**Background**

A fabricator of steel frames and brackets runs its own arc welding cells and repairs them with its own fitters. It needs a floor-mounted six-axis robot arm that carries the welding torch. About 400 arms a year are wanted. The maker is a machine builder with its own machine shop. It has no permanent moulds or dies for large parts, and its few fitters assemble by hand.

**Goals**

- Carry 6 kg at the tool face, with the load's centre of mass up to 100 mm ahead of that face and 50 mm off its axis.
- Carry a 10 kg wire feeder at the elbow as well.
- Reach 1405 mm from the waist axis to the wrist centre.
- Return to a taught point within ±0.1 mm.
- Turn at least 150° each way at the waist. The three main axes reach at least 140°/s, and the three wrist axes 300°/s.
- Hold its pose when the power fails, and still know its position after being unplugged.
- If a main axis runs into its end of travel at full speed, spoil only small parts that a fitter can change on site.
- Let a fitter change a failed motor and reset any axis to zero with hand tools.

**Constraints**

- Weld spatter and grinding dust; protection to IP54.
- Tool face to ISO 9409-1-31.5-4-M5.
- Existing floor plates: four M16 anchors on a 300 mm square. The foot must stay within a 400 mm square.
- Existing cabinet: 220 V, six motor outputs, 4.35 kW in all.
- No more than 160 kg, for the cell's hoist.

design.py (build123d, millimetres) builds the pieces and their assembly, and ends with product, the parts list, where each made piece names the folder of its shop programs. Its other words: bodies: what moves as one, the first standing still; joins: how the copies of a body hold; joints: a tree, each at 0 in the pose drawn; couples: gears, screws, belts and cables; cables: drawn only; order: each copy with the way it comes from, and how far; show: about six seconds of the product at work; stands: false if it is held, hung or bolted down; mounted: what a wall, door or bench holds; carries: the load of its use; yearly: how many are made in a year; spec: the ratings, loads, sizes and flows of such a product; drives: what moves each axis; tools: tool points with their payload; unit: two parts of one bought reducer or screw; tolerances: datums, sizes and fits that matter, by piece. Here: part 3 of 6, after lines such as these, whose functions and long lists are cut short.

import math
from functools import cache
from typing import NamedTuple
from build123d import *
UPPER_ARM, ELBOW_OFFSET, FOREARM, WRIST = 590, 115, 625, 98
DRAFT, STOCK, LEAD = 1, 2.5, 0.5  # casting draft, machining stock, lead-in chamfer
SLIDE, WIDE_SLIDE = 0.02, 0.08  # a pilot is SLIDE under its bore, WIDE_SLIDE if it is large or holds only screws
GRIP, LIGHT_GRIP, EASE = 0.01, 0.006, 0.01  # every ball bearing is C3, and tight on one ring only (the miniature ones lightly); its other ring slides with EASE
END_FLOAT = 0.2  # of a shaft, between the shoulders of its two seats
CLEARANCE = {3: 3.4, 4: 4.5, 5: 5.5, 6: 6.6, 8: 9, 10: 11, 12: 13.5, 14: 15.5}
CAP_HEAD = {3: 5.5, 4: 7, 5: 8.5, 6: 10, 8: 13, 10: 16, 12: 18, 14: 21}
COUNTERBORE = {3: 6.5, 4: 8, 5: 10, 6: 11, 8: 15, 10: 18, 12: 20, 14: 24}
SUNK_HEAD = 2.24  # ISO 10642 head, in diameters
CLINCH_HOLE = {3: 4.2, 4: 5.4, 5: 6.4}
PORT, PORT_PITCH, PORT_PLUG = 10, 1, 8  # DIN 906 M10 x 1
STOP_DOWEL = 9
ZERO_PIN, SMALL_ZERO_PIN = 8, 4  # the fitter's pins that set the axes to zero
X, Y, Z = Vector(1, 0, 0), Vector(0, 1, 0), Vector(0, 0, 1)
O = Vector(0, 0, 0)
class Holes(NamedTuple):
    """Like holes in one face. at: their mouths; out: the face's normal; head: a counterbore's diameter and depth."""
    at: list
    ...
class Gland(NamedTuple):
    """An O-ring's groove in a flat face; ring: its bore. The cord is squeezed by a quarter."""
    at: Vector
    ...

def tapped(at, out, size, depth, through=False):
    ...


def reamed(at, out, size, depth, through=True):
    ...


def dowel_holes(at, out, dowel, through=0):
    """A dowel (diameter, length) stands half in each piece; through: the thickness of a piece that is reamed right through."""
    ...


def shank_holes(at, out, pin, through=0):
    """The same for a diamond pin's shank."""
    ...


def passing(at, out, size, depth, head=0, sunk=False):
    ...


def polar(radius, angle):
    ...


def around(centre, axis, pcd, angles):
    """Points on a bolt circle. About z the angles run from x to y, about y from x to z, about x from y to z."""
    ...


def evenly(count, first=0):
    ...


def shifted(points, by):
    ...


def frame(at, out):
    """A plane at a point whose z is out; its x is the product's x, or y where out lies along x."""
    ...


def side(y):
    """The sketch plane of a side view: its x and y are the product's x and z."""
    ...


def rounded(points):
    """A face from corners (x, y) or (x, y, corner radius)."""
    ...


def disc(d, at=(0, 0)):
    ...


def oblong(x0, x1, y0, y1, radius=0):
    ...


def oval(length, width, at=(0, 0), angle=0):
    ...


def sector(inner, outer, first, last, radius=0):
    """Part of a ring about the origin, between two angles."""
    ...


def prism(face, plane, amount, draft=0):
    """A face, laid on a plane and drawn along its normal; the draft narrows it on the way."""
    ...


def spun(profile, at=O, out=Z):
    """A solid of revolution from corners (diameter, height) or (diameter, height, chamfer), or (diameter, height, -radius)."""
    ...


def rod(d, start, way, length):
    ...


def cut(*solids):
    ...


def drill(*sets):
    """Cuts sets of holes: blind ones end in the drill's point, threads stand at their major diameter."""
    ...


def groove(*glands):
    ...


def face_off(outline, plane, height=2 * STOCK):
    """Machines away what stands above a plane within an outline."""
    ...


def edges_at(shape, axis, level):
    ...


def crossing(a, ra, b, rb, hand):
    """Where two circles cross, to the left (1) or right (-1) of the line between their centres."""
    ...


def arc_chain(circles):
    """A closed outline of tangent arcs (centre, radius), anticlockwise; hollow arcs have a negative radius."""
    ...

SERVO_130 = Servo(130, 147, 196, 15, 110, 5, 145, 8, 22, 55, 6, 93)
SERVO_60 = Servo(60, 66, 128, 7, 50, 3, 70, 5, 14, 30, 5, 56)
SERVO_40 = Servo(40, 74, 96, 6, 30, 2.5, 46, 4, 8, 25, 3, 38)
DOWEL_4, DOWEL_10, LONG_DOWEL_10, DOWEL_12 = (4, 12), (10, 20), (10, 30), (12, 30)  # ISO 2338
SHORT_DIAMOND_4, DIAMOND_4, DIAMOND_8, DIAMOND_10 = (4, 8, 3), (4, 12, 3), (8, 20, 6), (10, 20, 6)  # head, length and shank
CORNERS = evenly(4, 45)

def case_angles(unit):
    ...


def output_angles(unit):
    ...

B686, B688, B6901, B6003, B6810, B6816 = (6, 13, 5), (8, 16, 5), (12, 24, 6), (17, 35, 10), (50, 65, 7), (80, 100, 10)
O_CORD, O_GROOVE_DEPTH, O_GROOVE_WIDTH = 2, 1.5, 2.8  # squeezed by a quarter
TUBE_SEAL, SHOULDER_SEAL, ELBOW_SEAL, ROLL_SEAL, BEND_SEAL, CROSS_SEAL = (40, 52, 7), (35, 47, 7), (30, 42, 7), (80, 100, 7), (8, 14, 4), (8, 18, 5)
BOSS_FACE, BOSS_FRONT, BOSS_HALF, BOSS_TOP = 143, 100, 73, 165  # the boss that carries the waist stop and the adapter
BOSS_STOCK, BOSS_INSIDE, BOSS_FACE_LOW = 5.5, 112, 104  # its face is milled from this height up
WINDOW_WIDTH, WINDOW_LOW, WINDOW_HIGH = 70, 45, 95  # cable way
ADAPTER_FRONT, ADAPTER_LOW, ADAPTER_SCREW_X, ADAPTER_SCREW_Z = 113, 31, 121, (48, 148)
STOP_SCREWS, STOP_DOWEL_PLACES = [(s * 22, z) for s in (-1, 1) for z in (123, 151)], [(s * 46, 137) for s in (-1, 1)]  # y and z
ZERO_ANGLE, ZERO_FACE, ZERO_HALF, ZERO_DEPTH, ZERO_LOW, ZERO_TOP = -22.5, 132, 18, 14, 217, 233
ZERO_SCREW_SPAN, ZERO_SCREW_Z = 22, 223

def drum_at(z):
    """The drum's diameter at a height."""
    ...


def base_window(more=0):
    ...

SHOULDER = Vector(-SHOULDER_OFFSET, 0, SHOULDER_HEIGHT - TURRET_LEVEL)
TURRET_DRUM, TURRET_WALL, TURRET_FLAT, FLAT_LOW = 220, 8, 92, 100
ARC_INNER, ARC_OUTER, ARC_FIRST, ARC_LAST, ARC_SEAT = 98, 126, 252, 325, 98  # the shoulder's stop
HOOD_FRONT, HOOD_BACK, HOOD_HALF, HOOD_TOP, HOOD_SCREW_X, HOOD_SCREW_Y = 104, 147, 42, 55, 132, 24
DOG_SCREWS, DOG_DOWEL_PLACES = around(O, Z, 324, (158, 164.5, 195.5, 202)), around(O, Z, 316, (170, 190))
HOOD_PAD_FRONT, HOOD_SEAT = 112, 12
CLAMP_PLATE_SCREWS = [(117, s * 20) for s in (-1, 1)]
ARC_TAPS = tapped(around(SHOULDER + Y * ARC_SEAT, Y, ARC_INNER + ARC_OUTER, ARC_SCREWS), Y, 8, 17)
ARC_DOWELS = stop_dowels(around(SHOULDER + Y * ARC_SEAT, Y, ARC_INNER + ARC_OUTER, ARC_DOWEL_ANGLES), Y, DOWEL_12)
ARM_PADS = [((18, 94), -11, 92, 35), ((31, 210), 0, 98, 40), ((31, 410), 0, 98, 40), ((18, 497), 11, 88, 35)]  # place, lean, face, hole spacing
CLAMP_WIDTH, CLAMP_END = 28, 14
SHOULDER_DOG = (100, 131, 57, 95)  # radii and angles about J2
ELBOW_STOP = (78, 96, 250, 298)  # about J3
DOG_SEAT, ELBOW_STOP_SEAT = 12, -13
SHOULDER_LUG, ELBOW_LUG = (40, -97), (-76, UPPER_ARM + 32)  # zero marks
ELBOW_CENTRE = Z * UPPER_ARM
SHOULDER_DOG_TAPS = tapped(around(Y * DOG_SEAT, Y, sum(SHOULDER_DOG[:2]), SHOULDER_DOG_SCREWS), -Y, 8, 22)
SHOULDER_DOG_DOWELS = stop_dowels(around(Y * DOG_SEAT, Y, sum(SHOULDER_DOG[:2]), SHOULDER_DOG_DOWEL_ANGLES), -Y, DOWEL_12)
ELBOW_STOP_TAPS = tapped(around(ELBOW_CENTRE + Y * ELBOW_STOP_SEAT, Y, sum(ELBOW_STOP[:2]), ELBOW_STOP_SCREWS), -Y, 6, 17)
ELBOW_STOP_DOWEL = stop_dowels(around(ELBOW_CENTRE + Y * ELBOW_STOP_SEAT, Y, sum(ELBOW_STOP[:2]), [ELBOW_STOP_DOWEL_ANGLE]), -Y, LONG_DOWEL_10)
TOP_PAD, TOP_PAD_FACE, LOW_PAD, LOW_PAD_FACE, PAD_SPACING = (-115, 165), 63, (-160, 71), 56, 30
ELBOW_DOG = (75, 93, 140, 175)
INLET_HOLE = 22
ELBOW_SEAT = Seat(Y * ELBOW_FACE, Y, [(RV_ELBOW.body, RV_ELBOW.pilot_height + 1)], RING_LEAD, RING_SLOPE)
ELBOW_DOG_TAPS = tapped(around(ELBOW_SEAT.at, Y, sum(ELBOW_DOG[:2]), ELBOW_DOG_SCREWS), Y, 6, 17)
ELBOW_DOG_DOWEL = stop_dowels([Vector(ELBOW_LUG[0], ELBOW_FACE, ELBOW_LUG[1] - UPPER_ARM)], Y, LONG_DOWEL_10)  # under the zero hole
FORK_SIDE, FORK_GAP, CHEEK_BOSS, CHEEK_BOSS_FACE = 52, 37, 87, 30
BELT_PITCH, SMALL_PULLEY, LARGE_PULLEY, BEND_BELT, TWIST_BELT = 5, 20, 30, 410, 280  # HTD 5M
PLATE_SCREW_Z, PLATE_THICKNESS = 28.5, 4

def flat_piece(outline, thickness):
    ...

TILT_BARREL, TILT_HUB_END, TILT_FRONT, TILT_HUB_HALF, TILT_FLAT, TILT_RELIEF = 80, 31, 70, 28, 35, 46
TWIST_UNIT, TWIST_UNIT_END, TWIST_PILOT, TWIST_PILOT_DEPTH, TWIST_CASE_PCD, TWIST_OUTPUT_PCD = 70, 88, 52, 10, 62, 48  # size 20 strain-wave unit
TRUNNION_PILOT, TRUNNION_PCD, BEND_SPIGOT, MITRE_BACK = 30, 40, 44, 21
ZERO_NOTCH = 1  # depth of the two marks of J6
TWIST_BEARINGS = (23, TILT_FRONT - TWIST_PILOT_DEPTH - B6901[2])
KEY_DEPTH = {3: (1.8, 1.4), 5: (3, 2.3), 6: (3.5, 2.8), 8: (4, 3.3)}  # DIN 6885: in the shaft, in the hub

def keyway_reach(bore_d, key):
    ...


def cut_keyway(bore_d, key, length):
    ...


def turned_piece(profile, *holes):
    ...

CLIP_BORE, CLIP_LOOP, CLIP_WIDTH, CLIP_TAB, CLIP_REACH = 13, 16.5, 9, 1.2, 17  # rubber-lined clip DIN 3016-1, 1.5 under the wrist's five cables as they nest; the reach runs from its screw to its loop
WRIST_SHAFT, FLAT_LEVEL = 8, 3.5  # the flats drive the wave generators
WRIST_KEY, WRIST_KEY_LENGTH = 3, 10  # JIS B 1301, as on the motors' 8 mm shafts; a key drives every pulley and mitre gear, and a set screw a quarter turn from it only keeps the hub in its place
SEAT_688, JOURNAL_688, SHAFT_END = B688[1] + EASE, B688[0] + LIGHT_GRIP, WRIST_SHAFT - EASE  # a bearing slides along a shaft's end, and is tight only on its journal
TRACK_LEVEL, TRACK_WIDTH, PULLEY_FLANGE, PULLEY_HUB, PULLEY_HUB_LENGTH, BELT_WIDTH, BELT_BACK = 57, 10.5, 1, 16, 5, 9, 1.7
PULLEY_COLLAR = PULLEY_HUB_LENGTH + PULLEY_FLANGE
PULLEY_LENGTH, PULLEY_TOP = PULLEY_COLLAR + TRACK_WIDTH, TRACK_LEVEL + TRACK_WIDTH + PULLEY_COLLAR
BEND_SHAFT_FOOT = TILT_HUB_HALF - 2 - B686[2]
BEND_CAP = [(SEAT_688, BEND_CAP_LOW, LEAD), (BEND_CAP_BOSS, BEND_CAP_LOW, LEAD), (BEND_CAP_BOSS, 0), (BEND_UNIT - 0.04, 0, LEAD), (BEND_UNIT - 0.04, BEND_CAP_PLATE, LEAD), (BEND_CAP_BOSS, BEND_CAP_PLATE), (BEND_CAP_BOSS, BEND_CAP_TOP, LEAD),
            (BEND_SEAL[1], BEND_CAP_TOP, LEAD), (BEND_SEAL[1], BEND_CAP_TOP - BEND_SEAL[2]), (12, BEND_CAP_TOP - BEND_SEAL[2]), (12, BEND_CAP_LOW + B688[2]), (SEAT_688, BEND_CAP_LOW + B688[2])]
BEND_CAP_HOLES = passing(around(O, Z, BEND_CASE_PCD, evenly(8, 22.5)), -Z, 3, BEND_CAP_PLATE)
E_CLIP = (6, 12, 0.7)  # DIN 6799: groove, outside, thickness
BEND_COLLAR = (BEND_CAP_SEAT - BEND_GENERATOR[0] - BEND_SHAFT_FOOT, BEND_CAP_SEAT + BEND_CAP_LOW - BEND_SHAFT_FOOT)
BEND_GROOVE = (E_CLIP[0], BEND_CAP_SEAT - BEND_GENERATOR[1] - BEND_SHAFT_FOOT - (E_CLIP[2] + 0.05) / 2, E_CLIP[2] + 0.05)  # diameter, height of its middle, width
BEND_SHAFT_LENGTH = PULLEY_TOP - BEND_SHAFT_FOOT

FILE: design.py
BEND_SHAFT = [(0, 0), (B686[0] + LIGHT_GRIP, 0, 0.3), (B686[0] + LIGHT_GRIP, B686[2]), (WRIST_SHAFT, B686[2], 0.3), (WRIST_SHAFT, BEND_COLLAR[0]), (10, BEND_COLLAR[0]), (10, BEND_COLLAR[1]), (JOURNAL_688, BEND_COLLAR[1]),
              (JOURNAL_688, BEND_COLLAR[1] + B688[2]), (SHAFT_END, BEND_COLLAR[1] + B688[2] + 1), (SHAFT_END, BEND_SHAFT_LENGTH, 0.3), (0, BEND_SHAFT_LENGTH)]
BEND_SHAFT_FLATS, BEND_SHAFT_KEYS = [(B686[2], BEND_COLLAR[0])], [BEND_SHAFT_LENGTH - PULLEY_LENGTH / 2]
# The wrist shafts' rounds (diameter, from, to) are ground: the bearings' seats, and the ends that the bearings pass. A seal's track is hardened first
BEND_SEAL_TRACK = (BEND_COLLAR[1] + B688[2], TRACK_LEVEL - BEND_SHAFT_FOOT)
BEND_SHAFT_ROUNDS = [(B686[0] + LIGHT_GRIP, 0, B686[2]), (JOURNAL_688, BEND_COLLAR[1], BEND_SEAL_TRACK[0]), (SHAFT_END, BEND_SEAL_TRACK[0], BEND_SHAFT_LENGTH)]
MITRE_FRONT, TRUNNION_END, TRUNNION_BOSS, TRUNNION_BOSS_HEIGHT = 7, 50, 24, 6
MITRE_KEY_AT, CROSS_SHAFT_LENGTH = (MITRE_BACK - MITRE_FRONT) / 2, PULLEY_TOP - MITRE_FRONT
CROSS_COLLAR = (MITRE_BACK + B688[2] - MITRE_FRONT, TRUNNION_END - B688[2] - MITRE_FRONT)  # between the two bearings
CROSS_SHAFT = [(0, 0), (SHAFT_END, 0, 0.3), (SHAFT_END, CROSS_COLLAR[0] - B688[2] - 1), (JOURNAL_688, CROSS_COLLAR[0] - B688[2]), (JOURNAL_688, CROSS_COLLAR[0]), (10, CROSS_COLLAR[0]), (10, CROSS_COLLAR[1]),
               (JOURNAL_688, CROSS_COLLAR[1]), (JOURNAL_688, CROSS_COLLAR[1] + B688[2]), (SHAFT_END, CROSS_COLLAR[1] + B688[2] + 1), (SHAFT_END, CROSS_SHAFT_LENGTH, 0.3), (0, CROSS_SHAFT_LENGTH)]
CROSS_SHAFT_KEYS = [MITRE_KEY_AT, CROSS_SHAFT_LENGTH - PULLEY_LENGTH / 2]
CROSS_SEAL_TRACK = (CROSS_COLLAR[1] + B688[2], TRACK_LEVEL - MITRE_FRONT)
CROSS_SHAFT_ROUNDS = [(SHAFT_END, 0, CROSS_COLLAR[0] - B688[2]), (JOURNAL_688, CROSS_COLLAR[0] - B688[2], CROSS_COLLAR[0]),
                      (JOURNAL_688, CROSS_COLLAR[1], CROSS_SEAL_TRACK[0]), (SHAFT_END, CROSS_SEAL_TRACK[0], CROSS_SHAFT_LENGTH)]
TWIST_SHAFT_END, TWIST_WEB = 2, 3  # from the unit's mounting face; a screw draws the wave generator's web against this end
TWIST_STEPS = [x - MITRE_FRONT for x in (MITRE_BACK, TWIST_BEARINGS[0] + B6901[2], TWIST_BEARINGS[1], TWIST_BEARINGS[1] + B6901[2], TILT_FRONT + TWIST_SHAFT_END)]
TWIST_SHAFT = [(0, 0), (WRIST_SHAFT, 0, 0.3), (WRIST_SHAFT, TWIST_STEPS[0]), (B6901[0] + GRIP, TWIST_STEPS[0], 0.3), (B6901[0] + GRIP, TWIST_STEPS[1]), (15, TWIST_STEPS[1]), (15, TWIST_STEPS[2]),
               (B6901[0] + GRIP, TWIST_STEPS[2]), (B6901[0] + GRIP, TWIST_STEPS[3], 0.3), (WRIST_SHAFT, TWIST_STEPS[3]), (WRIST_SHAFT, TWIST_STEPS[4], 0.3), (0, TWIST_STEPS[4])]
TWIST_SHAFT_FLATS, TWIST_SHAFT_KEYS = [(TWIST_STEPS[3] + 1, TWIST_STEPS[4])], [MITRE_KEY_AT]
TWIST_SHAFT_ROUNDS = [(B6901[0] + GRIP, *TWIST_STEPS[k:k + 2]) for k in (0, 2)]
TWIST_SHAFT_TAP = tapped([Z * TWIST_STEPS[4]], Z, 3, 8)
TRUNNION_FOOT, TRUNNION_LIP = TILT_HUB_HALF - MITRE_BACK, FORK_GAP + B6810[2] - MITRE_BACK
TRUNNION_LENGTH = TRUNNION_END - MITRE_BACK
TRUNNION_TOP = TRUNNION_LENGTH + TRUNNION_BOSS_HEIGHT
TRUNNION = [(SEAT_688, 0, LEAD), (TRUNNION_PILOT - SLIDE, 0, LEAD), (TRUNNION_PILOT - SLIDE, TRUNNION_FOOT), (B6810[0] + GRIP, TRUNNION_FOOT, LEAD), (B6810[0] + GRIP, TRUNNION_LIP), (B6810[0] + 4, TRUNNION_LIP), (B6810[0] + 4, TRUNNION_LENGTH, LEAD),
            (TRUNNION_BOSS, TRUNNION_LENGTH), (TRUNNION_BOSS, TRUNNION_TOP, LEAD), (CROSS_SEAL[1], TRUNNION_TOP, LEAD), (CROSS_SEAL[1], TRUNNION_TOP - CROSS_SEAL[2]),
            (SEAT_688, TRUNNION_TOP - CROSS_SEAL[2], 0.3), (SEAT_688, TRUNNION_LENGTH - B688[2] - END_FLOAT), (13, TRUNNION_LENGTH - B688[2] - END_FLOAT), (13, B688[2]), (SEAT_688, B688[2])]
TRUNNION_HOLES = passing(around(Z * TRUNNION_LENGTH, Z, TRUNNION_PCD, evenly(4, 22.5)), Z, 3, TRUNNION_LENGTH - TRUNNION_FOOT, 8)


def turn_groove(d, level, width):
    cut(spun([(d, level - width / 2), (2 * d, level - width / 2), (2 * d, level + width / 2), (d, level + width / 2)]))


KEYSEAT_FLOOR = WRIST_SHAFT / 2 - KEY_DEPTH[WRIST_KEY][0]


def wrist_shaft(profile, keys, flats=(), washer_groove=None, tap=None):
    with BuildPart() as shaft:
        add(spun(profile))
        if washer_groove:
            turn_groove(*washer_groove)
        if tap:
            drill(tap)
        for level in keys:
            face_off(oval(WRIST_KEY_LENGTH, WRIST_KEY, (0, level), 90), Plane.YZ.offset(KEYSEAT_FLOOR))
        for span in flats:
            face_off(oblong(-5, 5, *span), Plane.YZ.offset(FLAT_LEVEL), 1)
    return shaft.part


def make_bend_shaft():
    return wrist_shaft(BEND_SHAFT, BEND_SHAFT_KEYS, BEND_SHAFT_FLATS, BEND_GROOVE)


def make_cross_shaft():
    return wrist_shaft(CROSS_SHAFT, CROSS_SHAFT_KEYS)


def make_twist_shaft():
    return wrist_shaft(TWIST_SHAFT, TWIST_SHAFT_KEYS, TWIST_SHAFT_FLATS, tap=TWIST_SHAFT_TAP)


def make_bend_cap():
    return turned_piece(BEND_CAP, BEND_CAP_HOLES)


def make_trunnion():
    return turned_piece(TRUNNION, TRUNNION_HOLES)


def pulley_outside(teeth):
    """HTD 5M: the pitch line lies 0.57 over the teeth."""
    return round(teeth * BELT_PITCH / math.pi - 1.14, 2)


GAP_RADIUS, GAP_DEPTH, TOOTH_TIP = 1.6, 2.1, 0.5  # ISO 13050 H5M
PULLEY_TAP = tapped([Vector(0, PULLEY_HUB / 2, 3)], Y, 3, PULLEY_HUB / 2 - 3, True)


def pulley_profile(teeth):
    """Hub, flange and teeth."""
    d = pulley_outside(teeth)
    return [(WRIST_SHAFT + SLIDE, 0, 0.3), (PULLEY_HUB, 0, 0.3), (PULLEY_HUB, PULLEY_HUB_LENGTH), (d + 4, PULLEY_HUB_LENGTH), (d + 4, PULLEY_COLLAR), (d, PULLEY_COLLAR), (d, PULLEY_LENGTH), (WRIST_SHAFT + SLIDE, PULLEY_LENGTH, 0.3)]


def pulley_gaps(teeth):
    return around(O, Z, pulley_outside(teeth) + 2 * (GAP_RADIUS - GAP_DEPTH), evenly(teeth, 180 / teeth))


def pulley_teeth(teeth):
    """Land, rounded tip, round gap, rounded tip, all the way round."""
    r, circles = pulley_outside(teeth) / 2, []
    for gap in pulley_gaps(teeth):
        before, after = ((crossing(O, r - TOOTH_TIP, gap, GAP_RADIUS + TOOTH_TIP, hand), TOOTH_TIP) for hand in (-1, 1))
        circles += [(O, r), before, (gap, -GAP_RADIUS), after]
    return arc_chain(circles)


def pulley(teeth):
    with BuildPart() as wheel:
        add(spun(pulley_profile(teeth)))
        cut(prism((disc(pulley_outside(teeth) + 2) - pulley_teeth(teeth)).face(), Plane.XY.offset(PULLEY_COLLAR), TRACK_WIDTH))
        cut_keyway(WRIST_SHAFT, WRIST_KEY, PULLEY_LENGTH)
        drill(PULLEY_TAP)
    return wheel.part


def make_small_pulley():
    return pulley(SMALL_PULLEY)


def make_large_pulley():
    return pulley(LARGE_PULLEY)


def motor_plate_outline():
    """Its two slots let the belt be tensioned."""
    outline = rounded([(a * u, b * v, 4) for a, b, way in ((1, 1, 1), (-1, 1, -1), (-1, -1, 1), (1, -1, -1)) for u, v in [(21, 21), (7, 33.5)][::way]])
    holes = [disc(SERVO_40.pilot + 0.3), *(oval(7.5, CLEARANCE[4], (0, k * PLATE_SCREW_Z)) for k in (-1, 1))]
    return (outline - holes).face()


MOTOR_PLATE_TAPS = tapped(around(Z * PLATE_THICKNESS, Z, SERVO_40.pcd, (135, 315)), Z, SERVO_40.screw, PLATE_THICKNESS, True)


def make_motor_plate():
    with BuildPart() as plate:
        extrude(motor_plate_outline(), amount=PLATE_THICKNESS, dir=Z)
        drill(MOTOR_PLATE_TAPS)
    return plate.part


# tool flange to ISO 9409-1-31.5-4-M5
FLANGE_DISC, FLANGE_BOSS, FLANGE_RECESS, FLANGE_PCD, FLANGE_SPIGOT, FLANGE_GAP, FLANGE_BOSS_HEIGHT = 58, 40, 20, 31.5, 16, 0.5, 4.5
FLANGE_RECESS_DEPTH = 6
FLANGE_HEIGHT = WRIST - TWIST_UNIT_END - FLANGE_GAP
FLANGE_DISC_HEIGHT = FLANGE_HEIGHT - FLANGE_BOSS_HEIGHT
TOOL_FLANGE = [(0, -2), (FLANGE_SPIGOT - SLIDE, -2, 0.3), (FLANGE_SPIGOT - SLIDE, 0), (FLANGE_DISC, 0, 0.3), (FLANGE_DISC, FLANGE_DISC_HEIGHT, 0.3), (FLANGE_BOSS, FLANGE_DISC_HEIGHT), (FLANGE_BOSS, FLANGE_HEIGHT, LEAD),
               (FLANGE_RECESS, FLANGE_HEIGHT, LEAD), (FLANGE_RECESS, FLANGE_HEIGHT - FLANGE_RECESS_DEPTH), (0, FLANGE_HEIGHT - FLANGE_RECESS_DEPTH)]
TOOL_TAPS = tapped(around(Z * FLANGE_HEIGHT, Z, FLANGE_PCD, CORNERS), Z, 5, FLANGE_HEIGHT, True)
TOOL_DOWEL = reamed(around(Z * FLANGE_HEIGHT, Z, FLANGE_PCD, [90]), Z, 5, FLANGE_HEIGHT)
FLANGE_HOLES = passing(around(Z * FLANGE_DISC_HEIGHT, Z, TWIST_OUTPUT_PCD, evenly(6)), Z, 3, FLANGE_DISC_HEIGHT, 3)
TWIST_DOWEL_ANGLE = 30
FLANGE_DOWEL = shank_holes(around(Z * FLANGE_DISC_HEIGHT, Z, TWIST_OUTPUT_PCD, [TWIST_DOWEL_ANGLE]), Z, SHORT_DIAMOND_4, FLANGE_DISC_HEIGHT)
FLANGE_NOTCH_AT = Vector(0, ZERO_NOTCH - (FLANGE_DISC + SMALL_ZERO_PIN) / 2, FLANGE_DISC_HEIGHT)  # in line with the tilt housing's at zero
FLANGE_GLAND = Gland(O, -Z, FLANGE_SPIGOT + 2, O_CORD)  # shuts the hole in the reducer's output


def make_tool_flange():
    with BuildPart() as flange:
        add(spun(TOOL_FLANGE))
        cut(rod(SMALL_ZERO_PIN, FLANGE_NOTCH_AT, -Z, FLANGE_DISC_HEIGHT))
        groove(FLANGE_GLAND)
        drill(TOOL_TAPS, TOOL_DOWEL, FLANGE_HOLES, FLANGE_DOWEL)
    return flange.part


# ================================================================ stops and clamps
# Dowels take the blow, and the screws only hold the blocks down. The buffers are cast polyurethane rubber, 92 Shore A; one that has taken a crash is renewed
#   J2: the drive's peak torque gives 8.7 kN, 24 MPa on the buffer; full speed and reach give 137 J and 46 kN, which its two dowels put on the casting at 90 MPa
#   J3: 4.8 kN, 14 MPa on the buffer; 32 J and 13 kN, 62 MPa on the casting
SHOULDER_STOP_THICKNESS, ELBOW_STOP_THICKNESS, BUFFER_ANGLE = 15, 25, 7.5


class Stop(NamedTuple):
    """An arc of plate. seat: its underside about the joint's axis, in the casting that has its taps and dowel holes; zero: where a pin through the arm's lug enters it."""
    ring: tuple
    thickness: float
    seat: Plane
    taps: Holes
    dowels: Holes
    zero: tuple = ()

    @property
    def screw_holes(self):
        return passing([self.seat.to_local_coords(p) + Z * self.thickness for p in self.taps.at], Z, self.taps.d, self.thickness, sunk=True)

    @property
    def holes(self):
        dowels = reamed([self.seat.to_local_coords(p) for p in self.dowels.at], -Z, self.dowels.d, STOP_DOWEL + 0.5, False)._replace(beyond=0.5)
        return [self.screw_holes, dowels, *(reamed([Vector(x, -z, self.thickness)], Z, ZERO_PIN, self.thickness) for x, z in self.zero)]


def mirrored(ring):
    """The same arc, seen from the +y side."""
    return *ring[:2], -ring[3], -ring[2]


SHOULDER_ARC = (ARC_INNER, ARC_OUTER, ARC_FIRST + BUFFER_ANGLE, ARC_LAST - BUFFER_ANGLE)
ELBOW_ARC = (*ELBOW_STOP[:2], ELBOW_STOP[2] + BUFFER_ANGLE, ELBOW_STOP[3] - BUFFER_ANGLE)
STOPS = {
    "shoulder stop": Stop(mirrored(SHOULDER_ARC), SHOULDER_STOP_THICKNESS, frame(SHOULDER + Y * ARC_SEAT, Y), ARC_TAPS, ARC_DOWELS, [SHOULDER_LUG]),
    "shoulder dog": Stop(SHOULDER_DOG, SHOULDER_STOP_THICKNESS, frame(Y * DOG_SEAT, -Y), SHOULDER_DOG_TAPS, SHOULDER_DOG_DOWELS),
    "elbow stop": Stop(ELBOW_ARC, ELBOW_STOP_THICKNESS, frame(ELBOW_CENTRE + Y * ELBOW_STOP_SEAT, -Y), ELBOW_STOP_TAPS, ELBOW_STOP_DOWEL),
    "elbow dog": Stop(mirrored(ELBOW_DOG), ELBOW_STOP_THICKNESS, frame(ELBOW_SEAT.at, Y), ELBOW_DOG_TAPS, ELBOW_DOG_DOWEL, [(ELBOW_LUG[0], ELBOW_LUG[1] - UPPER_ARM)]),
}


def stop_arc(name):
    block = STOPS[name]
    with BuildPart() as stop:
        extrude(sector(*block.ring, 1), amount=block.thickness)
        drill(*block.holes)
    return stop.part


def make_shoulder_stop():
    return stop_arc("shoulder stop")


def make_shoulder_dog():
    return stop_arc("shoulder dog")


def make_elbow_stop():
    return stop_arc("elbow stop")


def make_elbow_dog():
    return stop_arc("elbow dog")


def buffer_outline(ring):
    return sector(*ring[:2], 0, BUFFER_ANGLE, 1)


def make_shoulder_buffer():
    return flat_piece(buffer_outline(SHOULDER_ARC), SHOULDER_STOP_THICKNESS)


def make_elbow_buffer():
    return flat_piece(buffer_outline(ELBOW_ARC), ELBOW_STOP_THICKNESS)


# Full speed and reach give 200 J: the buffer takes 75 J in 9 mm, at 27 kN; then the post's neck yields, by 12 degrees at under 41 kN, which dowels and screws take, and the stop is renewed.
# x and y are the product's y and z, and z runs back from the seat
STOP_DEPTH, STOP_FOOT_DEPTH, STOP_STEP, STOP_TOP = 31, 28, 172, 207
STOP_HEAD_HALF, STOP_FOOT_HALF, STOP_FOOT_LOW, STOP_FLARE = 9, 57, 109, 10.5
BUFFER_HEIGHT, BUFFER_THICKNESS, BUFFER_PLATE, BUFFER_LEVEL, STOP_ANGLE = 20, 15, 2, 197, 166
WAIST_STOP_HOLES = passing([Vector(y, z, STOP_FOOT_DEPTH) for y, z in STOP_SCREWS], Z, 12, STOP_FOOT_DEPTH, 10)
WAIST_STOP_DOWELS = dowel_holes([Vector(y, z, STOP_FOOT_DEPTH) for y, z in STOP_DOWEL_PLACES], Z, DOWEL_12, STOP_FOOT_DEPTH)
BUFFER_TAP = tapped([Vector(STOP_HEAD_HALF, BUFFER_LEVEL, STOP_DEPTH / 2)], X, 5, 2 * STOP_HEAD_HALF, True)


def waist_stop_outline():
    half = [(STOP_FOOT_HALF, STOP_FOOT_LOW, 4), (STOP_FOOT_HALF, BOSS_TOP, 4), (STOP_HEAD_HALF, BOSS_TOP, STOP_FLARE), (STOP_HEAD_HALF, STOP_TOP)]
    return rounded([*half, *((-x, *rest) for x, *rest in half[::-1])])


def make_waist_stop():
    with BuildPart() as stop:
        extrude(waist_stop_outline(), amount=STOP_DEPTH)
        face_off(oblong(-STOP_FOOT_HALF, STOP_FOOT_HALF, STOP_FOOT_LOW, STOP_STEP), Plane.XY.offset(STOP_FOOT_DEPTH))
        drill(WAIST_STOP_HOLES, WAIST_STOP_DOWELS, BUFFER_TAP)
    return stop.part


def waist_buffer_outline(hole=COUNTERBORE[6]):
    """The rubber's hole clears the head of the screw that holds its plate."""
    return (oblong(-STOP_DEPTH / 2, STOP_DEPTH / 2, -BUFFER_HEIGHT / 2, BUFFER_HEIGHT / 2, 2) - disc(hole)).face()


def buffer_plate_outline():
    return waist_buffer_outline(CLEARANCE[5])


def make_waist_buffer():
    return flat_piece(waist_buffer_outline(), BUFFER_THICKNESS)


def make_buffer_plate():
    return flat_piece(buffer_plate_outline(), BUFFER_PLATE)

WAIST_DOG, DOG_PLATE, DOG_DEPTH, DOG_CHAMFER = (149, 175, 154, 206), 18, 47, 5  # the origin is the turret's
WAIST_DOG_HOLES = passing(shifted(DOG_SCREWS, -Z * DOG_PLATE), -Z, 8, DOG_PLATE, 8)
WAIST_DOG_DOWELS = dowel_holes(shifted(DOG_DOWEL_PLACES, -Z * DOG_PLATE), -Z, DOWEL_10, DOG_PLATE)


def dog_post_outline():
    """Each flank lies flat on its buffer."""
    face = STOP_HEAD_HALF + BUFFER_PLATE + BUFFER_THICKNESS
    beyond = [Rot(0, 0, -s * STOP_ANGLE) * oblong(0, 2 * WAIST_DOG[1], *sorted((-s * face, s * WAIST_DOG[1]))) for s in (-1, 1)]
    return (sector(*WAIST_DOG) - beyond).face()


def make_waist_dog():
    inner_radius, outer_radius, first_angle, last_angle = WAIST_DOG
    with BuildPart() as dog:
        with BuildSketch(Plane.XZ.rotated((0, 0, first_angle))):
            Polygon((inner_radius, -DOG_PLATE), (outer_radius, -DOG_PLATE), (outer_radius, -DOG_CHAMFER), (outer_radius - DOG_CHAMFER, 0), (inner_radius, 0), align=None)
        revolve(axis=Axis.Z, revolution_arc=last_angle - first_angle)
        add(prism(dog_post_outline(), Plane.XY.offset(-DOG_DEPTH), DOG_DEPTH - DOG_PLATE))
        drill(WAIST_DOG_HOLES, WAIST_DOG_DOWELS)
    return dog.part


# At calibration the zero block is set to a pin through the turret's flange, and then screwed tight
ZERO_HOLES = passing([Vector(s * ZERO_SCREW_SPAN / 2, ZERO_SCREW_Z - ZERO_LOW, ZERO_DEPTH) for s in (-1, 1)], Z, 4, ZERO_DEPTH, 5)
BLOCK_ZERO_HOLE = reamed([Vector(0, ZERO_TOP - ZERO_LOW, ZERO_DEPTH / 2)], Y, ZERO_PIN, ZERO_TOP - ZERO_LOW)


def zero_block_outline():
    return oblong(-ZERO_HALF, ZERO_HALF, 0, ZERO_TOP - ZERO_LOW, 1)


def make_zero_block():
    with BuildPart() as block:
        extrude(zero_block_outline(), amount=ZERO_DEPTH)
        drill(ZERO_HOLES, BLOCK_ZERO_HOLE)
    return block.part


CLAMP_HEIGHT, CLAMP_ARCH, CLAMP_HEAD = 32, 24, 8


def clamp_outline(spacing):
    return oval(spacing + 2 * CLAMP_END, CLAMP_WIDTH)


def clamp_holes(spacing):
    return passing([Vector(s * spacing / 2, 0, CLAMP_HEIGHT) for s in (-1, 1)], Z, 6, CLAMP_HEIGHT, CLAMP_HEAD)


def arch_outline(low=0, more=0, higher=0):
    half, top = CLAMP_ARCH / 2 + more, CLAMP_ARCH + more + higher
    return rounded([(-half, low), (half, low), (half, top, 4), (-half, top, 4)])


def harness_clamp(spacing):
    with BuildPart() as clamp:
        extrude(clamp_outline(spacing), amount=CLAMP_HEIGHT)
        cut(prism(arch_outline(-1), side(20), 40))
        drill(clamp_holes(spacing))
    return clamp.part


def make_long_clamp():
    return harness_clamp(ARM_PADS[1][3])


def make_short_clamp():
    return harness_clamp(ARM_PADS[0][3])


# The arm's bundle is clamped in the turret too. The clamp is closed on this plate outside, and the two slide in through the outlet; x and y are the turret's
TURRET_CLAMP_X, CLAMP_PLATE, CLAMP_PLATE_SIDE = 84, 6, [(68, 32, 4), (100, 32, 4), (106, 28, 4), (125, 28, 3)]
TURRET_CLAMP_TAPS = tapped([Vector(TURRET_CLAMP_X, s * ARM_PADS[0][3] / 2, CLAMP_PLATE) for s in (-1, 1)], Z, 6, CLAMP_PLATE, True)


def clamp_plate_outline():
    outline = rounded([*CLAMP_PLATE_SIDE, *((x, -y, radius) for x, y, radius in CLAMP_PLATE_SIDE[::-1])])
    return (outline - [disc(CLEARANCE[5], p) for p in CLAMP_PLATE_SCREWS]).face()


def make_clamp_plate():
    with BuildPart() as plate:
        extrude(clamp_plate_outline(), amount=CLAMP_PLATE, dir=Z)
        drill(TURRET_CLAMP_TAPS)
    return plate.part


SHEET = 2


def gland_plate_outline():
    return (oblong(-26, 26, -13, 13, 4) - [disc(INLET_HOLE), *(disc(CLEARANCE[4], (s * PAD_SPACING / 2, 0)) for s in (-1, 1))]).face()


def make_gland_plate():
    return flat_piece(gland_plate_outline(), SHEET)


def pad_plate_outline():
    """It guards the threads for the welding dress."""
    return (oblong(-24, 24, -8, 6, 2) - [disc(CLEARANCE[5], (s * PAD_SPACING / 2, 0)) for s in (-1, 1)]).face()


def make_pad_plate():
    return flat_piece(pad_plate_outline(), SHEET)


# ================================================================ sheet pieces: a flat and its bends, all 90 degrees up
BEND_RADIUS, K_FACTOR = SHEET, 0.38
ALLOWANCE = math.pi / 2 * (BEND_RADIUS + K_FACTOR * SHEET)
SETBACK = BEND_RADIUS + SHEET
DEDUCTION = 2 * SETBACK - ALLOWANCE


class Flat(NamedTuple):
    outline: Face
    bends: list  # (from, to), outermost first; the flange lies to the right of the line


def bend_line(corner):
    """The middle of the bend whose outer corner lies this far out."""
    return corner - DEDUCTION / 2


def folded(flat):
    with BuildPart() as piece:
        extrude(flat.outline, amount=SHEET, dir=Z)
        for start, end in flat.bends:
            p, q = Vector(*start), Vector(*end)
            along = (q - p).normalized()
            out = along.cross(Z)
            plane = Plane(p - out * ALLOWANCE / 2, x_dir=out, z_dir=Z)
            strip = prism(oblong(0, ALLOWANCE, -0.01, (q - p).length + 0.01), plane.offset(-1), SHEET + 2)
            parts = piece.part.cut(strip).solids().sort_by(lambda s: s.distance_to((p + q) / 2 + out * ALLOWANCE))
            hinge = Axis(plane.origin + Z * SETBACK, -along)
            knee = Solid.revolve(Face(Wire.make_polygon([plane.origin + along * a + Z * b for a, b in ((0, 0), ((q - p).length, 0), ((q - p).length, SHEET), (0, SHEET))])), 90, hinge)
            add(parts[1].fuse(knee, parts[0].translate(-out * ALLOWANCE).rotate(hinge, 90)), mode=Mode.REPLACE)
    return piece.part


ADAPTER_BACK, ADAPTER_TOP, ADAPTER_HALF = 178, 170, BOSS_HALF + SHEET
ADAPTER_MIDDLE, ADAPTER_HEIGHT = (ADAPTER_TOP + ADAPTER_LOW) / 2, ADAPTER_TOP - ADAPTER_LOW
BOX_SCREWS = [(a * 64, z) for a in (-1, 1) for z in (43, 154)]  # y and z
STOP_NOTCH_HALF, STRAP_WIDTH, STRAP_LOW = 25, 18, 37
BOX_BACK, BOX_LOW, BOX_TOP, BOX_HALF, BOX_LIP, BOX_RETURN, SPACER = 263, 27, 167, 95, 18, 12, 60
PANEL_X = ADAPTER_BACK + SPACER + 2 * SHEET
LIP_SCREWS = [(x, s * (BOX_HALF - 11)) for x in (204, 230) for s in (-1, 1)]
BOX_GAP, BOX_SQUEEZE, BOX_SEAL_LEG = 2.5, 1.2, 4  # the cover squeezes the edge seals by a third
TRAY_FLOOR, TRAY_HALF, TRAY_TOP = BOX_LOW + SHEET, BOX_HALF - SHEET - BOX_GAP, BOX_TOP - SHEET - BOX_GAP
PLUG_Y, PLUG_Z, PLUG_CUTOUT, PLUG_SCREWS = 36, 98, (35, 82), (32, 103)  # size 16B bulkhead housings, 29 apart, with their levers outward
EARTH_AT = (-72, 110)
BOARD_SIZE, BOARD_THICKNESS, BOARD_X, BOARD_HOLES, STANDOFF = (42, 100), 1.6, 206, [(a * 17, b * 45) for a in (-1, 1) for b in (-1, 1)], 8


def plug_screws(y):
    return [(y + a * PLUG_SCREWS[0] / 2, PLUG_Z + b * PLUG_SCREWS[1] / 2) for a in (-1, 1) for b in (-1, 1)]


def adapter_flat():
    """The back wall, with x along -y and y up from its middle; two sides, a top and a bottom."""
    w, h, deep = ADAPTER_HALF, ADAPTER_HEIGHT / 2, ADAPTER_BACK - ADAPTER_FRONT
    a, b = w - SETBACK, h - SETBACK
    ends = w + deep - DEDUCTION
    on_side, on_top = lambda x: w + ADAPTER_BACK - x - DEDUCTION, lambda x: h + ADAPTER_BACK - x - DEDUCTION
    outline = rounded([(-ends, -b, 9), (-a, -b), (-a, -on_top(BOSS_FACE + BOSS_STOCK + 1)), (a, -on_top(BOSS_FACE + BOSS_STOCK + 1)), (a, -b), (ends, -b, 9), (ends, b), (a, b), (a, on_top(ADAPTER_FRONT + 6)), (-a, on_top(ADAPTER_FRONT + 6)), (-a, b), (-ends, b)])
    holes = [disc(drum_at(ADAPTER_TOP) + 3, (0, on_top(0))), Pos(0, -ADAPTER_MIDDLE) * base_window()]
    holes += [disc(CLINCH_HOLE[5], (y, z - ADAPTER_MIDDLE)) for y, z in BOX_SCREWS]
    holes += [disc(CLEARANCE[5], (s * on_side(ADAPTER_SCREW_X), z - ADAPTER_MIDDLE)) for s in (-1, 1) for z in ADAPTER_SCREW_Z]
    holes += [oblong(-STOP_NOTCH_HALF, STOP_NOTCH_HALF, on_top(BOSS_FACE + STOP_FOOT_DEPTH + 1), on_top(BOSS_FRONT), 1)]
    u, v = bend_line(w), bend_line(h)
    return Flat((outline - holes).face(), [((a, v), (-a, v)), ((-a, -v), (a, -v)), ((u, -b), (u, b)), ((-u, b), (-u, -b))])


def strap_outline():
    """It presses a side of the adapter to the boss; x and y are the product's x and z."""
    return (oblong(ADAPTER_FRONT, ADAPTER_FRONT + STRAP_WIDTH, STRAP_LOW, ADAPTER_TOP, 2) - [disc(CLEARANCE[5], (ADAPTER_SCREW_X, z)) for z in ADAPTER_SCREW_Z]).face()


def make_adapter_strap():
    return flat_piece(strap_outline(), SHEET)


TRAY_DEPTH = PANEL_X - ADAPTER_BACK


def tray_flat():
    """The floor, with x from its back edge, and the front wall."""
    up = lambda z: -(TRAY_DEPTH + z - TRAY_FLOOR - DEDUCTION)
    holes = [oblong(up(WINDOW_HIGH), up(WINDOW_LOW), -WINDOW_WIDTH / 2, WINDOW_WIDTH / 2, 12), *(disc(CLEARANCE[5], (up(z), y)) for y, z in BOX_SCREWS)]
    holes += [disc(CLINCH_HOLE[4], (x - PANEL_X, y)) for x, y in LIP_SCREWS] + [disc(CLINCH_HOLE[3], (BOARD_X + x - PANEL_X, y)) for x, y in BOARD_HOLES]
    u = -bend_line(TRAY_DEPTH)
    return Flat((oblong(up(TRAY_TOP), 0, -TRAY_HALF, TRAY_HALF, 2) - holes).face(), [((u, TRAY_HALF), (u, -TRAY_HALF))])


def panel_edge(inset=0):
    return oblong(inset - TRAY_HALF, TRAY_HALF - inset, TRAY_FLOOR + SHEET + BOX_GAP + inset, TRAY_TOP - inset, 2)


def panel_outline():
    """It closes the box; x and y are the product's y and z."""
    holes = [disc(5, EARTH_AT), *(disc(CLEARANCE[5], p) for p in BOX_SCREWS)]
    for y in (-PLUG_Y, PLUG_Y):
        holes += [Pos(y, PLUG_Z) * oblong(-PLUG_CUTOUT[0] / 2, PLUG_CUTOUT[0] / 2, -PLUG_CUTOUT[1] / 2, PLUG_CUTOUT[1] / 2, 2), *(disc(CLINCH_HOLE[4], p) for p in plug_screws(y))]
    return (panel_edge() - holes).face()


def make_connector_panel():
    return flat_piece(panel_outline(), SHEET)


def box_flat():
    """The top, and two sides, each with a lip under it and a return at its back edge."""
    h, high = (BOX_BACK - ADAPTER_BACK) / 2, BOX_TOP - BOX_LOW
    corner = BOX_HALF + high - DEDUCTION
    end = corner + BOX_LIP - DEDUCTION
    holes = [disc(CLEARANCE[4], (x - ADAPTER_BACK - h, math.copysign(corner + BOX_HALF - abs(y) - DEDUCTION, y))) for x, y in LIP_SCREWS]
    notch, u, gap = h - SETBACK - SHEET, bend_line(h), ALLOWANCE / 2 + 1
    upper, lower, tip = bend_line(BOX_HALF), bend_line(corner), h + BOX_RETURN - DEDUCTION
    half = [(h, upper - gap), (notch, upper - gap), (notch, upper + gap), (tip, upper + gap, 2), (tip, lower - gap, 2), (notch, lower - gap), (notch, lower + gap), (h, lower + gap), (h, end, 2), (-h, end, 2)]
    returns = [((u, upper + gap), (u, lower - gap)), ((u, gap - lower), (u, -gap - upper))]
    corners = [((notch, s * v), (-h, s * v))[::s] for v in (lower, upper) for s in (1, -1)]
    return Flat((rounded([*half, *((x, -y, *rest) for x, y, *rest in half[::-1])]) - holes).face(), returns + corners)


HOOD_HEIGHT, HOOD_FOOT, HOOD_HOLE, HOOD_HOLE_X, HOOD_CORNER = HOOD_TOP - HOOD_SEAT, 21, 24, 128, 4
HOOD_MIDDLE = HOOD_SEAT + HOOD_HEIGHT / 2


def hood_flat():
    """The back wall, with x along -y; two sides, a top and a foot."""
    w, h = HOOD_HALF, HOOD_HEIGHT / 2
    a, b = w - SETBACK, h - SETBACK
    on_side, on_top = lambda x: w + HOOD_BACK - x - DEDUCTION, lambda x: h + HOOD_BACK - x - DEDUCTION
    ends, top, foot = on_side(HOOD_FRONT), on_top(HOOD_FRONT + 2), on_top(HOOD_BACK - HOOD_FOOT)
    half = [(a, -foot, 2), (a, -b), (ends - HOOD_CORNER, -b), (ends, HOOD_CORNER - b), (ends, b, 2), (a, b), (a, top)]
    outline = rounded([*half, *((-x, *rest) for x, *rest in half[::-1])])
    holes = [disc(TURRET_DRUM + 3, (0, on_top(0))), disc(HOOD_HOLE, (-on_side(HOOD_HOLE_X), 0))]
    holes += [disc(d, (s * HOOD_SCREW_Y, k * on_top(HOOD_SCREW_X))) for s in (-1, 1) for k, d in ((-1, CLEARANCE[5]), (1, 10))]  # screws, and the driver's way to them
    u, v = bend_line(w), bend_line(h)
    return Flat((outline - holes).face(), [((-a, -v), (a, -v)), ((a, v), (-a, v)), ((u, -b), (u, b)), ((-u, b), (-u, -b))])


def make_adapter():
    return folded(adapter_flat())


def make_box_tray():
    return folded(tray_flat())


def make_box_cover():
    return folded(box_flat())


def make_harness_hood():
    return folded(hood_flat())


CELL_X, HOLDER_SPAN, HOLDER_PEG = 9.5, 52, (6, 23.25)  # two AA holders, each with two pegs
HEADER_COLUMNS, HEADER_ROWS, HEADER_PITCH = (-9, 0, 9), (35.5, 44), 2.5  # a JST XH header for each encoder's back-up pair
HEADERS = [(x, y) for y in HEADER_ROWS for x in HEADER_COLUMNS]


def board_outline():
    holes = [disc(3.2, p) for p in BOARD_HOLES] + [disc(2.6, (k * CELL_X + s * HOLDER_PEG[0], s * HOLDER_PEG[1])) for k in (-1, 1) for s in (-1, 1)]
    return (oblong(-BOARD_SIZE[0] / 2, BOARD_SIZE[0] / 2, -BOARD_SIZE[1] / 2, BOARD_SIZE[1] / 2) - holes).face()


def make_battery_board():
    return flat_piece(board_outline(), BOARD_THICKNESS)


# ================================================================ bought parts
def hexagon(across):
    return rounded([polar(across / math.sqrt(3), a) for a in evenly(6)])


HEX_KEY = {3: 2.5, 4: 3, 5: 4, 6: 5, 8: 6, 10: 8, 12: 10, 14: 12}


def socket_screw(head, size, length, top, socket):
    with BuildPart() as screw:
        add(spun([(0, -length), (size, -length, min(0.12 * size, 0.6)), *head, (0, top)]))
        cut(prism(hexagon(socket), Plane.XY.offset(top), -0.55 * min(size, top or 0.6 * size)))
    return screw.part


def cap_screw(size, length):
    return socket_screw([(size, 0), (CAP_HEAD[size], 0), (CAP_HEAD[size], size, size / 10)], size, length, size, HEX_KEY[size])


def sunk_screw(size, length):
    return socket_screw([(size, -0.62 * size), (SUNK_HEAD * size, 0)], size, length, 0, HEX_KEY[size] - 0.5 - 0.5 * (size > 4))


def button_screw(size, length):
    return socket_screw([(size, 0), (1.9 * size, 0), (1.9 * size, 0.08 * size), (1.7 * size, 0.25 * size), (0.8 * size, 0.55 * size)], size, length, 0.55 * size, HEX_KEY[size] - 0.5 - 0.5 * (size > 4))


def set_screw(size, length):
    return socket_screw([(size, 0)], size, length, 0, size / 2)


def sleeve(bore_d, outside, low, high):
    return turned_piece([(bore_d, low), (outside, low), (outside, high), (bore_d, high)])


def clinch_nut(size):
    body = {4: 7.9, 5: 8.7}[size]
    return turned_piece([(size, -0.9), (CLINCH_HOLE[size], -0.9), (CLINCH_HOLE[size], 0), (body, 0), (body, 2), (size, 2)])


SPACER_TAP = tapped([Z * SPACER], Z, 5, 12)


def hex_spacer():
    with BuildPart() as spacer:
        extrude(hexagon(8), amount=SPACER)
        add(spun([(0, -8), (5, -8, 0.6), (5, 0), (0, 0)]))
        drill(SPACER_TAP)
    return spacer.part


def hex_nut():
    return flat_piece((hexagon(8) - disc(5)).face(), 4.7)


def race_split(bearing):
    return round(bearing[0] + 0.32 * (bearing[1] - bearing[0]), 1)


def raceway(bearing, gap=0):
    d, width = race_split(bearing), bearing[2]
    crest, low, high = d + 0.3 * (bearing[1] - bearing[0]) + 2 * gap, 0.35 * width - gap, 0.65 * width + gap
    return [(d + 0.4 * bool(gap), low), (crest, low), (crest, high), (d + 0.4 * bool(gap), high)]


def inner_ring(bearing):
    d, outside, width = bearing
    return turned_piece([(d, 0, 0.3), (race_split(bearing), 0), *raceway(bearing), (race_split(bearing), width), (d, width, 0.3)])


def outer_ring(bearing):
    d, outside, width = bearing
    return turned_piece([(race_split(bearing) + 0.4, 0), (outside, 0, 0.3), (outside, width, 0.3), (race_split(bearing) + 0.4, width), *raceway(bearing, 0.05)[::-1]])


def lip_seal(sizes):
    """Its closed back stands on z = 0; the lip presses on the shaft. Small seals have the same section, to scale."""
    d, outside, width = sizes
    k, h = min(1, (outside - d) / 12), width / 7
    return turned_piece([(d + k, 0), (outside, 0, 0.3), (outside, width, 0.3), (outside - 3 * k, width), (outside - 3 * k, 2 * h), (d + 4 * k, 2 * h), (d + 4 * k, 6 * h), (d + k, 6 * h), (d - 0.4 * k, 5 * h), (d + k, 3 * h)])


def o_ring(bore_d, cord=O_CORD):
    with BuildPart() as ring:
        Torus((bore_d + cord) / 2, cord / 2)
    return ring.part


def dowel_pin(d, length):
    return turned_piece([(0, 0), (d, 0, d / 10), (d, length, d / 10), (0, length)])


DIAMOND_WIDTH, DIAMOND_ANGLE = 0.8, 50  # across its relief, in diameters, and between its flanks


def diamond_pin(d, length, shank):
    """Its round shank is pressed in up to the head. The head is relieved along x, and bears on two lands."""
    half = DIAMOND_WIDTH * d / 2
    tip = half / math.tan(math.radians(DIAMOND_ANGLE / 2))
    with BuildPart() as pin:
        add(spun([(0, 0), (shank + GRIP, 0, shank / 10), (shank + GRIP, length / 2), (d - EASE, length / 2), (d - EASE, length, d / 10), (0, length)]))
        with BuildSketch(Plane.XY.offset(length / 2)):
            Circle(d)
            Polygon((half, 0), (0, tip), (-half, 0), (0, -tip), align=None, mode=Mode.SUBTRACT)
        extrude(amount=length / 2, mode=Mode.SUBTRACT)
    return pin.part


def retaining_washer():
    """Open toward -x."""
    inside, outside, thickness = E_CLIP
    return flat_piece((disc(outside) - [disc(inside), oblong(-outside, 0, -0.44 * inside, 0.44 * inside)]).face(), thickness)


def cable_clip():
    """Its tab lies on z = 0, with the screw at the origin and the loop toward +x."""
    with BuildPart() as clip:
        extrude(oblong(-CLIP_WIDTH / 2, CLIP_REACH, -CLIP_WIDTH / 2, CLIP_WIDTH / 2, 1), amount=CLIP_TAB)
        add(rod(CLIP_LOOP, Vector(CLIP_REACH, -CLIP_WIDTH / 2, CLIP_LOOP / 2 + 0.2), Y, CLIP_WIDTH))
        cut(rod(CLIP_BORE, Vector(CLIP_REACH, -CLIP_WIDTH / 2, CLIP_LOOP / 2 + 0.2), Y, CLIP_WIDTH))
        drill(passing([Z * CLIP_TAB], Z, 4, CLIP_TAB))
    return clip.part


def blanking_plug():
    return turned_piece([(0, -6), (SMALL_ZERO_PIN, -6, 0.3), (SMALL_ZERO_PIN, 0), (SMALL_ZERO_PIN + 2, 0), (SMALL_ZERO_PIN + 2, 3, 0.5), (0, 3)])


THIN, MEDIUM, THICK, EARTH_WIRE, BUNDLE = 5, 6.5, 8, 3, 20  # encoder cables, power cables of J3 to J6 and of J1 and J2, earth wires, and the bundle of J3 to J6
# Where cables lie side by side, each is (x, y, diameter)
CHIN_CABLES = [(0, -3, THICK), (0, 4.5, THIN)]
OUTLET_CABLES = [(-3.5, -2.5, MEDIUM), (-3.6, 3.7, THIN), (3.5, -2.5, MEDIUM), (3.6, 3.7, THIN), (0, -7.3, EARTH_WIRE), (0, 6.4, EARTH_WIRE)]
TUBE_CABLES = [(5.7, 0, BUNDLE), (-8.6, 4.5, THICK), (-8.6, -4.5, THICK), (-2, 12.4, THIN), (-2, -12.4, THIN)]  # the arm's bundle, power of J1 and J2, and their encoders
BUSH_SQUEEZE = 1  # the bush over the tube is this much wider than its collar, and holds the cables' twist


def grommet(hole, grip, cables=((0, 0, BUNDLE),), flange=3):
    """It fills a hole and grips each cable."""
    with BuildPart() as bush:
        add(spun([(0, -grip), (hole, -grip, 0.3), (hole, 0), (hole + flange, 0), (hole + flange, 1.5, 0.4), (0, 1.5)]))
        cut(*(rod(d, Vector(x, y, 2), -Z, grip + 3) for x, y, d in cables))
    return bush.part


def clamp_insert():
    """Flanged at both ends; the clamp presses it 1 mm, onto the harness."""
    with BuildPart() as insert:
        extrude(side(0) * arch_outline(higher=1), amount=CLAMP_WIDTH / 2, both=True)
        add([prism(arch_outline(more=2), side(s * CLAMP_WIDTH / 2), -2 * s) for s in (-1, 1)])
        cut(rod(BUNDLE, Vector(0, -20, CLAMP_ARCH / 2), Y, 40))
    return insert.part


WINDOW_CABLES = [(0, 0, BUNDLE), (-5, 15, THICK), (5, 15, THICK), (-4, 23, THIN), (4, 23, THIN), (-22, 13, EARTH_WIRE)]  # y, and z over the bundle: those of the tube, and the base's earth
BASE_RUN = 66


def entry_grommet():
    """It is pressed 1 mm all round into a window, of the base or of the box, and grips each cable."""
    return flat_piece((base_window(1) - [disc(d, (y, BASE_RUN + z)) for y, z, d in WINDOW_CABLES]).face(), 10)


def seal_crown():
    """The inside of the box's cover, and the squeeze."""
    crown = BOX_GAP + BOX_SQUEEZE
    return oblong(-TRAY_HALF - crown, TRAY_HALF + crown, TRAY_FLOOR, TRAY_TOP + crown, BEND_RADIUS + BOX_SQUEEZE)


def tray_section(top, inset=0, radius=0):
    return oblong(inset - TRAY_HALF, TRAY_HALF - inset, 0, top - inset, radius)


def tray_seal():
    """An L section along the free edges of the wall and the floor."""
    wall, floor = Plane.YZ.offset(ADAPTER_BACK), TRAY_FLOOR + SHEET
    with BuildPart() as seal:
        add(prism(seal_crown(), wall, TRAY_DEPTH - SHEET - BOX_SEAL_LEG))
        cut(prism(tray_section(TRAY_TOP, radius=2), wall, SHEET), prism(tray_section(floor + BEND_RADIUS), wall, SETBACK), prism(tray_section(floor), wall, TRAY_DEPTH))
        cut(prism(tray_section(TRAY_TOP, 2, 1), wall, TRAY_DEPTH), prism(oblong(-BOX_HALF, BOX_HALF, floor + BOX_SEAL_LEG, BOX_TOP), wall.offset(SHEET + BOX_SEAL_LEG), TRAY_DEPTH))
    return seal.part


def panel_seal():
    """An L section all round the panel."""
    with BuildPart() as seal:
        add(prism((seal_crown() - [panel_edge(2), tray_section(TRAY_FLOOR + SHEET - BOX_SQUEEZE)]).face(), Plane.YZ.offset(PANEL_X), -SHEET - BOX_SEAL_LEG))
        cut(prism(panel_edge(), Plane.YZ.offset(PANEL_X), -SHEET))
    return seal.part


def port_plug():
    return socket_screw([(PORT, 0)], PORT, PORT_PLUG, 0, 5)


def parallel_key(length, key):
    return flat_piece(oval(length, key), key)


def shaft_outline(d, key, play=0):
    """A shaft or its bore: with a key on +x, or with a flat there."""
    if key:
        return (disc(d + play) + oblong(0, keyway_reach(d, key) - 0.3 * (not play), -key / 2, key / 2)).face()
    return (disc(d + play) & oblong(-d, FLAT_LEVEL + play / 2, -d, d)).face()


# ---------------------------------------------------------------- servo motors: the shaft stands on z = 0, the plugs point to +x
def servo_rooms(m):
    """Diameter and ends of the rotor's room, and of the brake's."""
    return (0.55 * m.frame, -0.68 * m.body, -m.flange - 4), (0.7 * m.frame, -m.body, -0.74 * m.body)


SERVO_PLUGS = {130: [(-83, 115), (-175, 90)], 80: [(-75, 52), (-134, 52)], 60: [(-55, 42), (-116, 42)], 40: [(-35, 28), (-55, 28)]}  # place along the motor and reach: power, encoder
SERVO_EDGE = 2  # the large motors' frames are chamfered at the back, and their encoders' caps flare as much at the root
LEAD_DUCT = 36  # width of the flat rib along the J4 motor's encoder
WRIST_PLUG_Y = -14.5  # the two wrist motors' sockets face each other, under the hatch


def servo_plug(m, station):
    z, reach = station
    if m is SERVO_130:
        return spun([(0, 30), (42, 30), (42, reach - 20), (37, reach - 20), (37, reach, 1), (0, reach)], Z * z, X).cut(rod(m.encoder - 8, O, -Z, m.length))
    if m is SERVO_40:
        return prism(oblong(m.frame / 2 - 1, reach, WRIST_PLUG_Y - 4.5, WRIST_PLUG_Y + 4.5, 1), Plane.XY.offset(z - 5), 10)
    if m is SERVO_60:
        return prism(rounded([(m.encoder / 2 - 4, z + 5), (reach, z + 5), (reach, z - 5), (m.frame / 2, z - 11), (m.encoder / 2 - 4, z - 11)]), side(14), 28)
    return prism(oblong(m.encoder / 2 - 4, reach, -14, 14, 2), Plane.XY.offset(z - 6), 12)


def servo_corners(m):
    return (45, 225) if m is SERVO_40 else CORNERS


def servo_holes(m):
    return passing(around(-Z * m.flange, Z, m.pcd, servo_corners(m)), -Z, m.screw, m.flange)


def servo_frame(m):
    h, notch = m.frame / 2, m.pcd / math.sqrt(8) - 0.8 * CAP_HEAD[m.screw]
    plate = (oblong(-h, h, -h, h, 0.1 * m.frame if m is not SERVO_130 else 0) & disc(1.28 * m.frame)).face()
    with BuildPart() as motor:
        extrude(plate, amount=-m.flange, dir=Z)
        reliefs = [Rot(0, 0, a - 45) * oblong(notch, m.frame, notch, m.frame, 0.04 * m.frame) for a in servo_corners(m)]
        add(prism((plate - reliefs).face(), Plane.XY, -m.body))
        if m is SERVO_130:
            chamfer(edges_at(motor.part, Z, -m.body), SERVO_EDGE)
        add(rod(m.pilot - SLIDE, O, Z, m.pilot_height))
        add([servo_plug(m, station) for station in SERVO_PLUGS[m.frame] if station[0] > -m.body])
        cut(*(rod(d, Z * low, Z, high - low) for d, low, high in servo_rooms(m)), rod(m.shaft + 4.1, Z * m.pilot_height, -Z, m.length))
        drill(servo_holes(m))
    return motor.part


def shaft_taps(m):
    return [] if m is SERVO_40 else [tapped([Z * m.shaft_length], Z, 5, 15)]


def servo_rotor(m):
    d, low, high = servo_rooms(m)[0]
    journal, collar = m.shaft + 4, m.pilot_height + 2
    with BuildPart() as rotor:
        add(spun([(0, -m.body - 8), (journal, -m.body - 8), (journal, low + 0.2), (d - 1, low + 0.2), (d - 1, high - 0.2), (journal, high - 0.2), (journal, collar), (m.shaft, collar), (m.shaft, m.shaft_length, 0.4), (0, m.shaft_length)]))
        add(prism(oval(m.shaft_length - collar - 8, m.key, (0, (m.shaft_length + collar) / 2), 90), Plane.YZ, keyway_reach(m.shaft, m.key) - 0.3))
        drill(*shaft_taps(m))
    return rotor.part


def servo_brake(m):
    d, low, high = servo_rooms(m)[1]
    return sleeve(m.shaft + 4.1, d, low, high)


def servo_encoder(m):
    root = [(m.encoder, -m.body - SERVO_EDGE), (m.encoder + 2 * SERVO_EDGE, -m.body)] if m is SERVO_130 else [(m.encoder, -m.body)]
    with BuildPart() as encoder:
        add(spun([(0, -m.length), (m.encoder, -m.length, 0.025 * m.frame), *root, (m.shaft + 5, -m.body), (m.shaft + 5, -m.body - 9), (0, -m.body - 9)]))
        add([servo_plug(m, station) for station in SERVO_PLUGS[m.frame] if station[0] < -m.body])
        if m is SERVO_60:
            add(prism(oblong(m.shaft + 2, m.frame / 2, -LEAD_DUCT / 2, LEAD_DUCT / 2, 3), Plane.XY.offset(-m.body), m.body - m.length))
    return encoder.part


# ---------------------------------------------------------------- reducers: z runs from the case's mounting face toward the output
def pilot_ring(unit):
    return unit.body - 2 * O_GROOVE_DEPTH


def face_ring(unit):
    """It lies inside the bolt circle."""
    return unit.spigot + 4


def cycloid_case(unit):
    floor, rim = pilot_ring(unit), unit.carrier + 0.1
    low, high = -unit.pilot_height / 2 - O_GROOVE_WIDTH / 2, -unit.pilot_height / 2 + O_GROOVE_WIDTH / 2
    fit, waist = unit.body - WIDE_SLIDE, unit.case_pcd - CAP_HEAD[unit.case_screw] - 2  # the screws' heads clear the case by 1 mm
    pilot = [(fit, -unit.pilot_height, LEAD), (fit, low), (floor, low), (floor, high), (fit, high), (fit, 0)]
    inside = [(rim, unit.output - 3), (rim, 22.05), (rim + 12, 22.05), (rim + 12, 3.95), (rim, 3.95), (rim, -unit.pilot_height)]
    holes = passing(around(O, Z, unit.case_pcd, case_angles(unit)), -Z, unit.case_screw, unit.flange_height)
    return turned_piece([*pilot, (unit.flange, 0, LEAD), (unit.flange, unit.flange_height, LEAD), (waist, unit.flange_height), (waist, unit.output - 3, 1), *inside], holes)


def cycloid_taps(unit):
    return tapped(around(Z * unit.output, Z, unit.output_pcd, output_angles(unit)), Z, unit.output_screw, 2 * unit.output_screw - 3)


TUBE_RING_LEVEL, DRAIN_RING = 50, 9
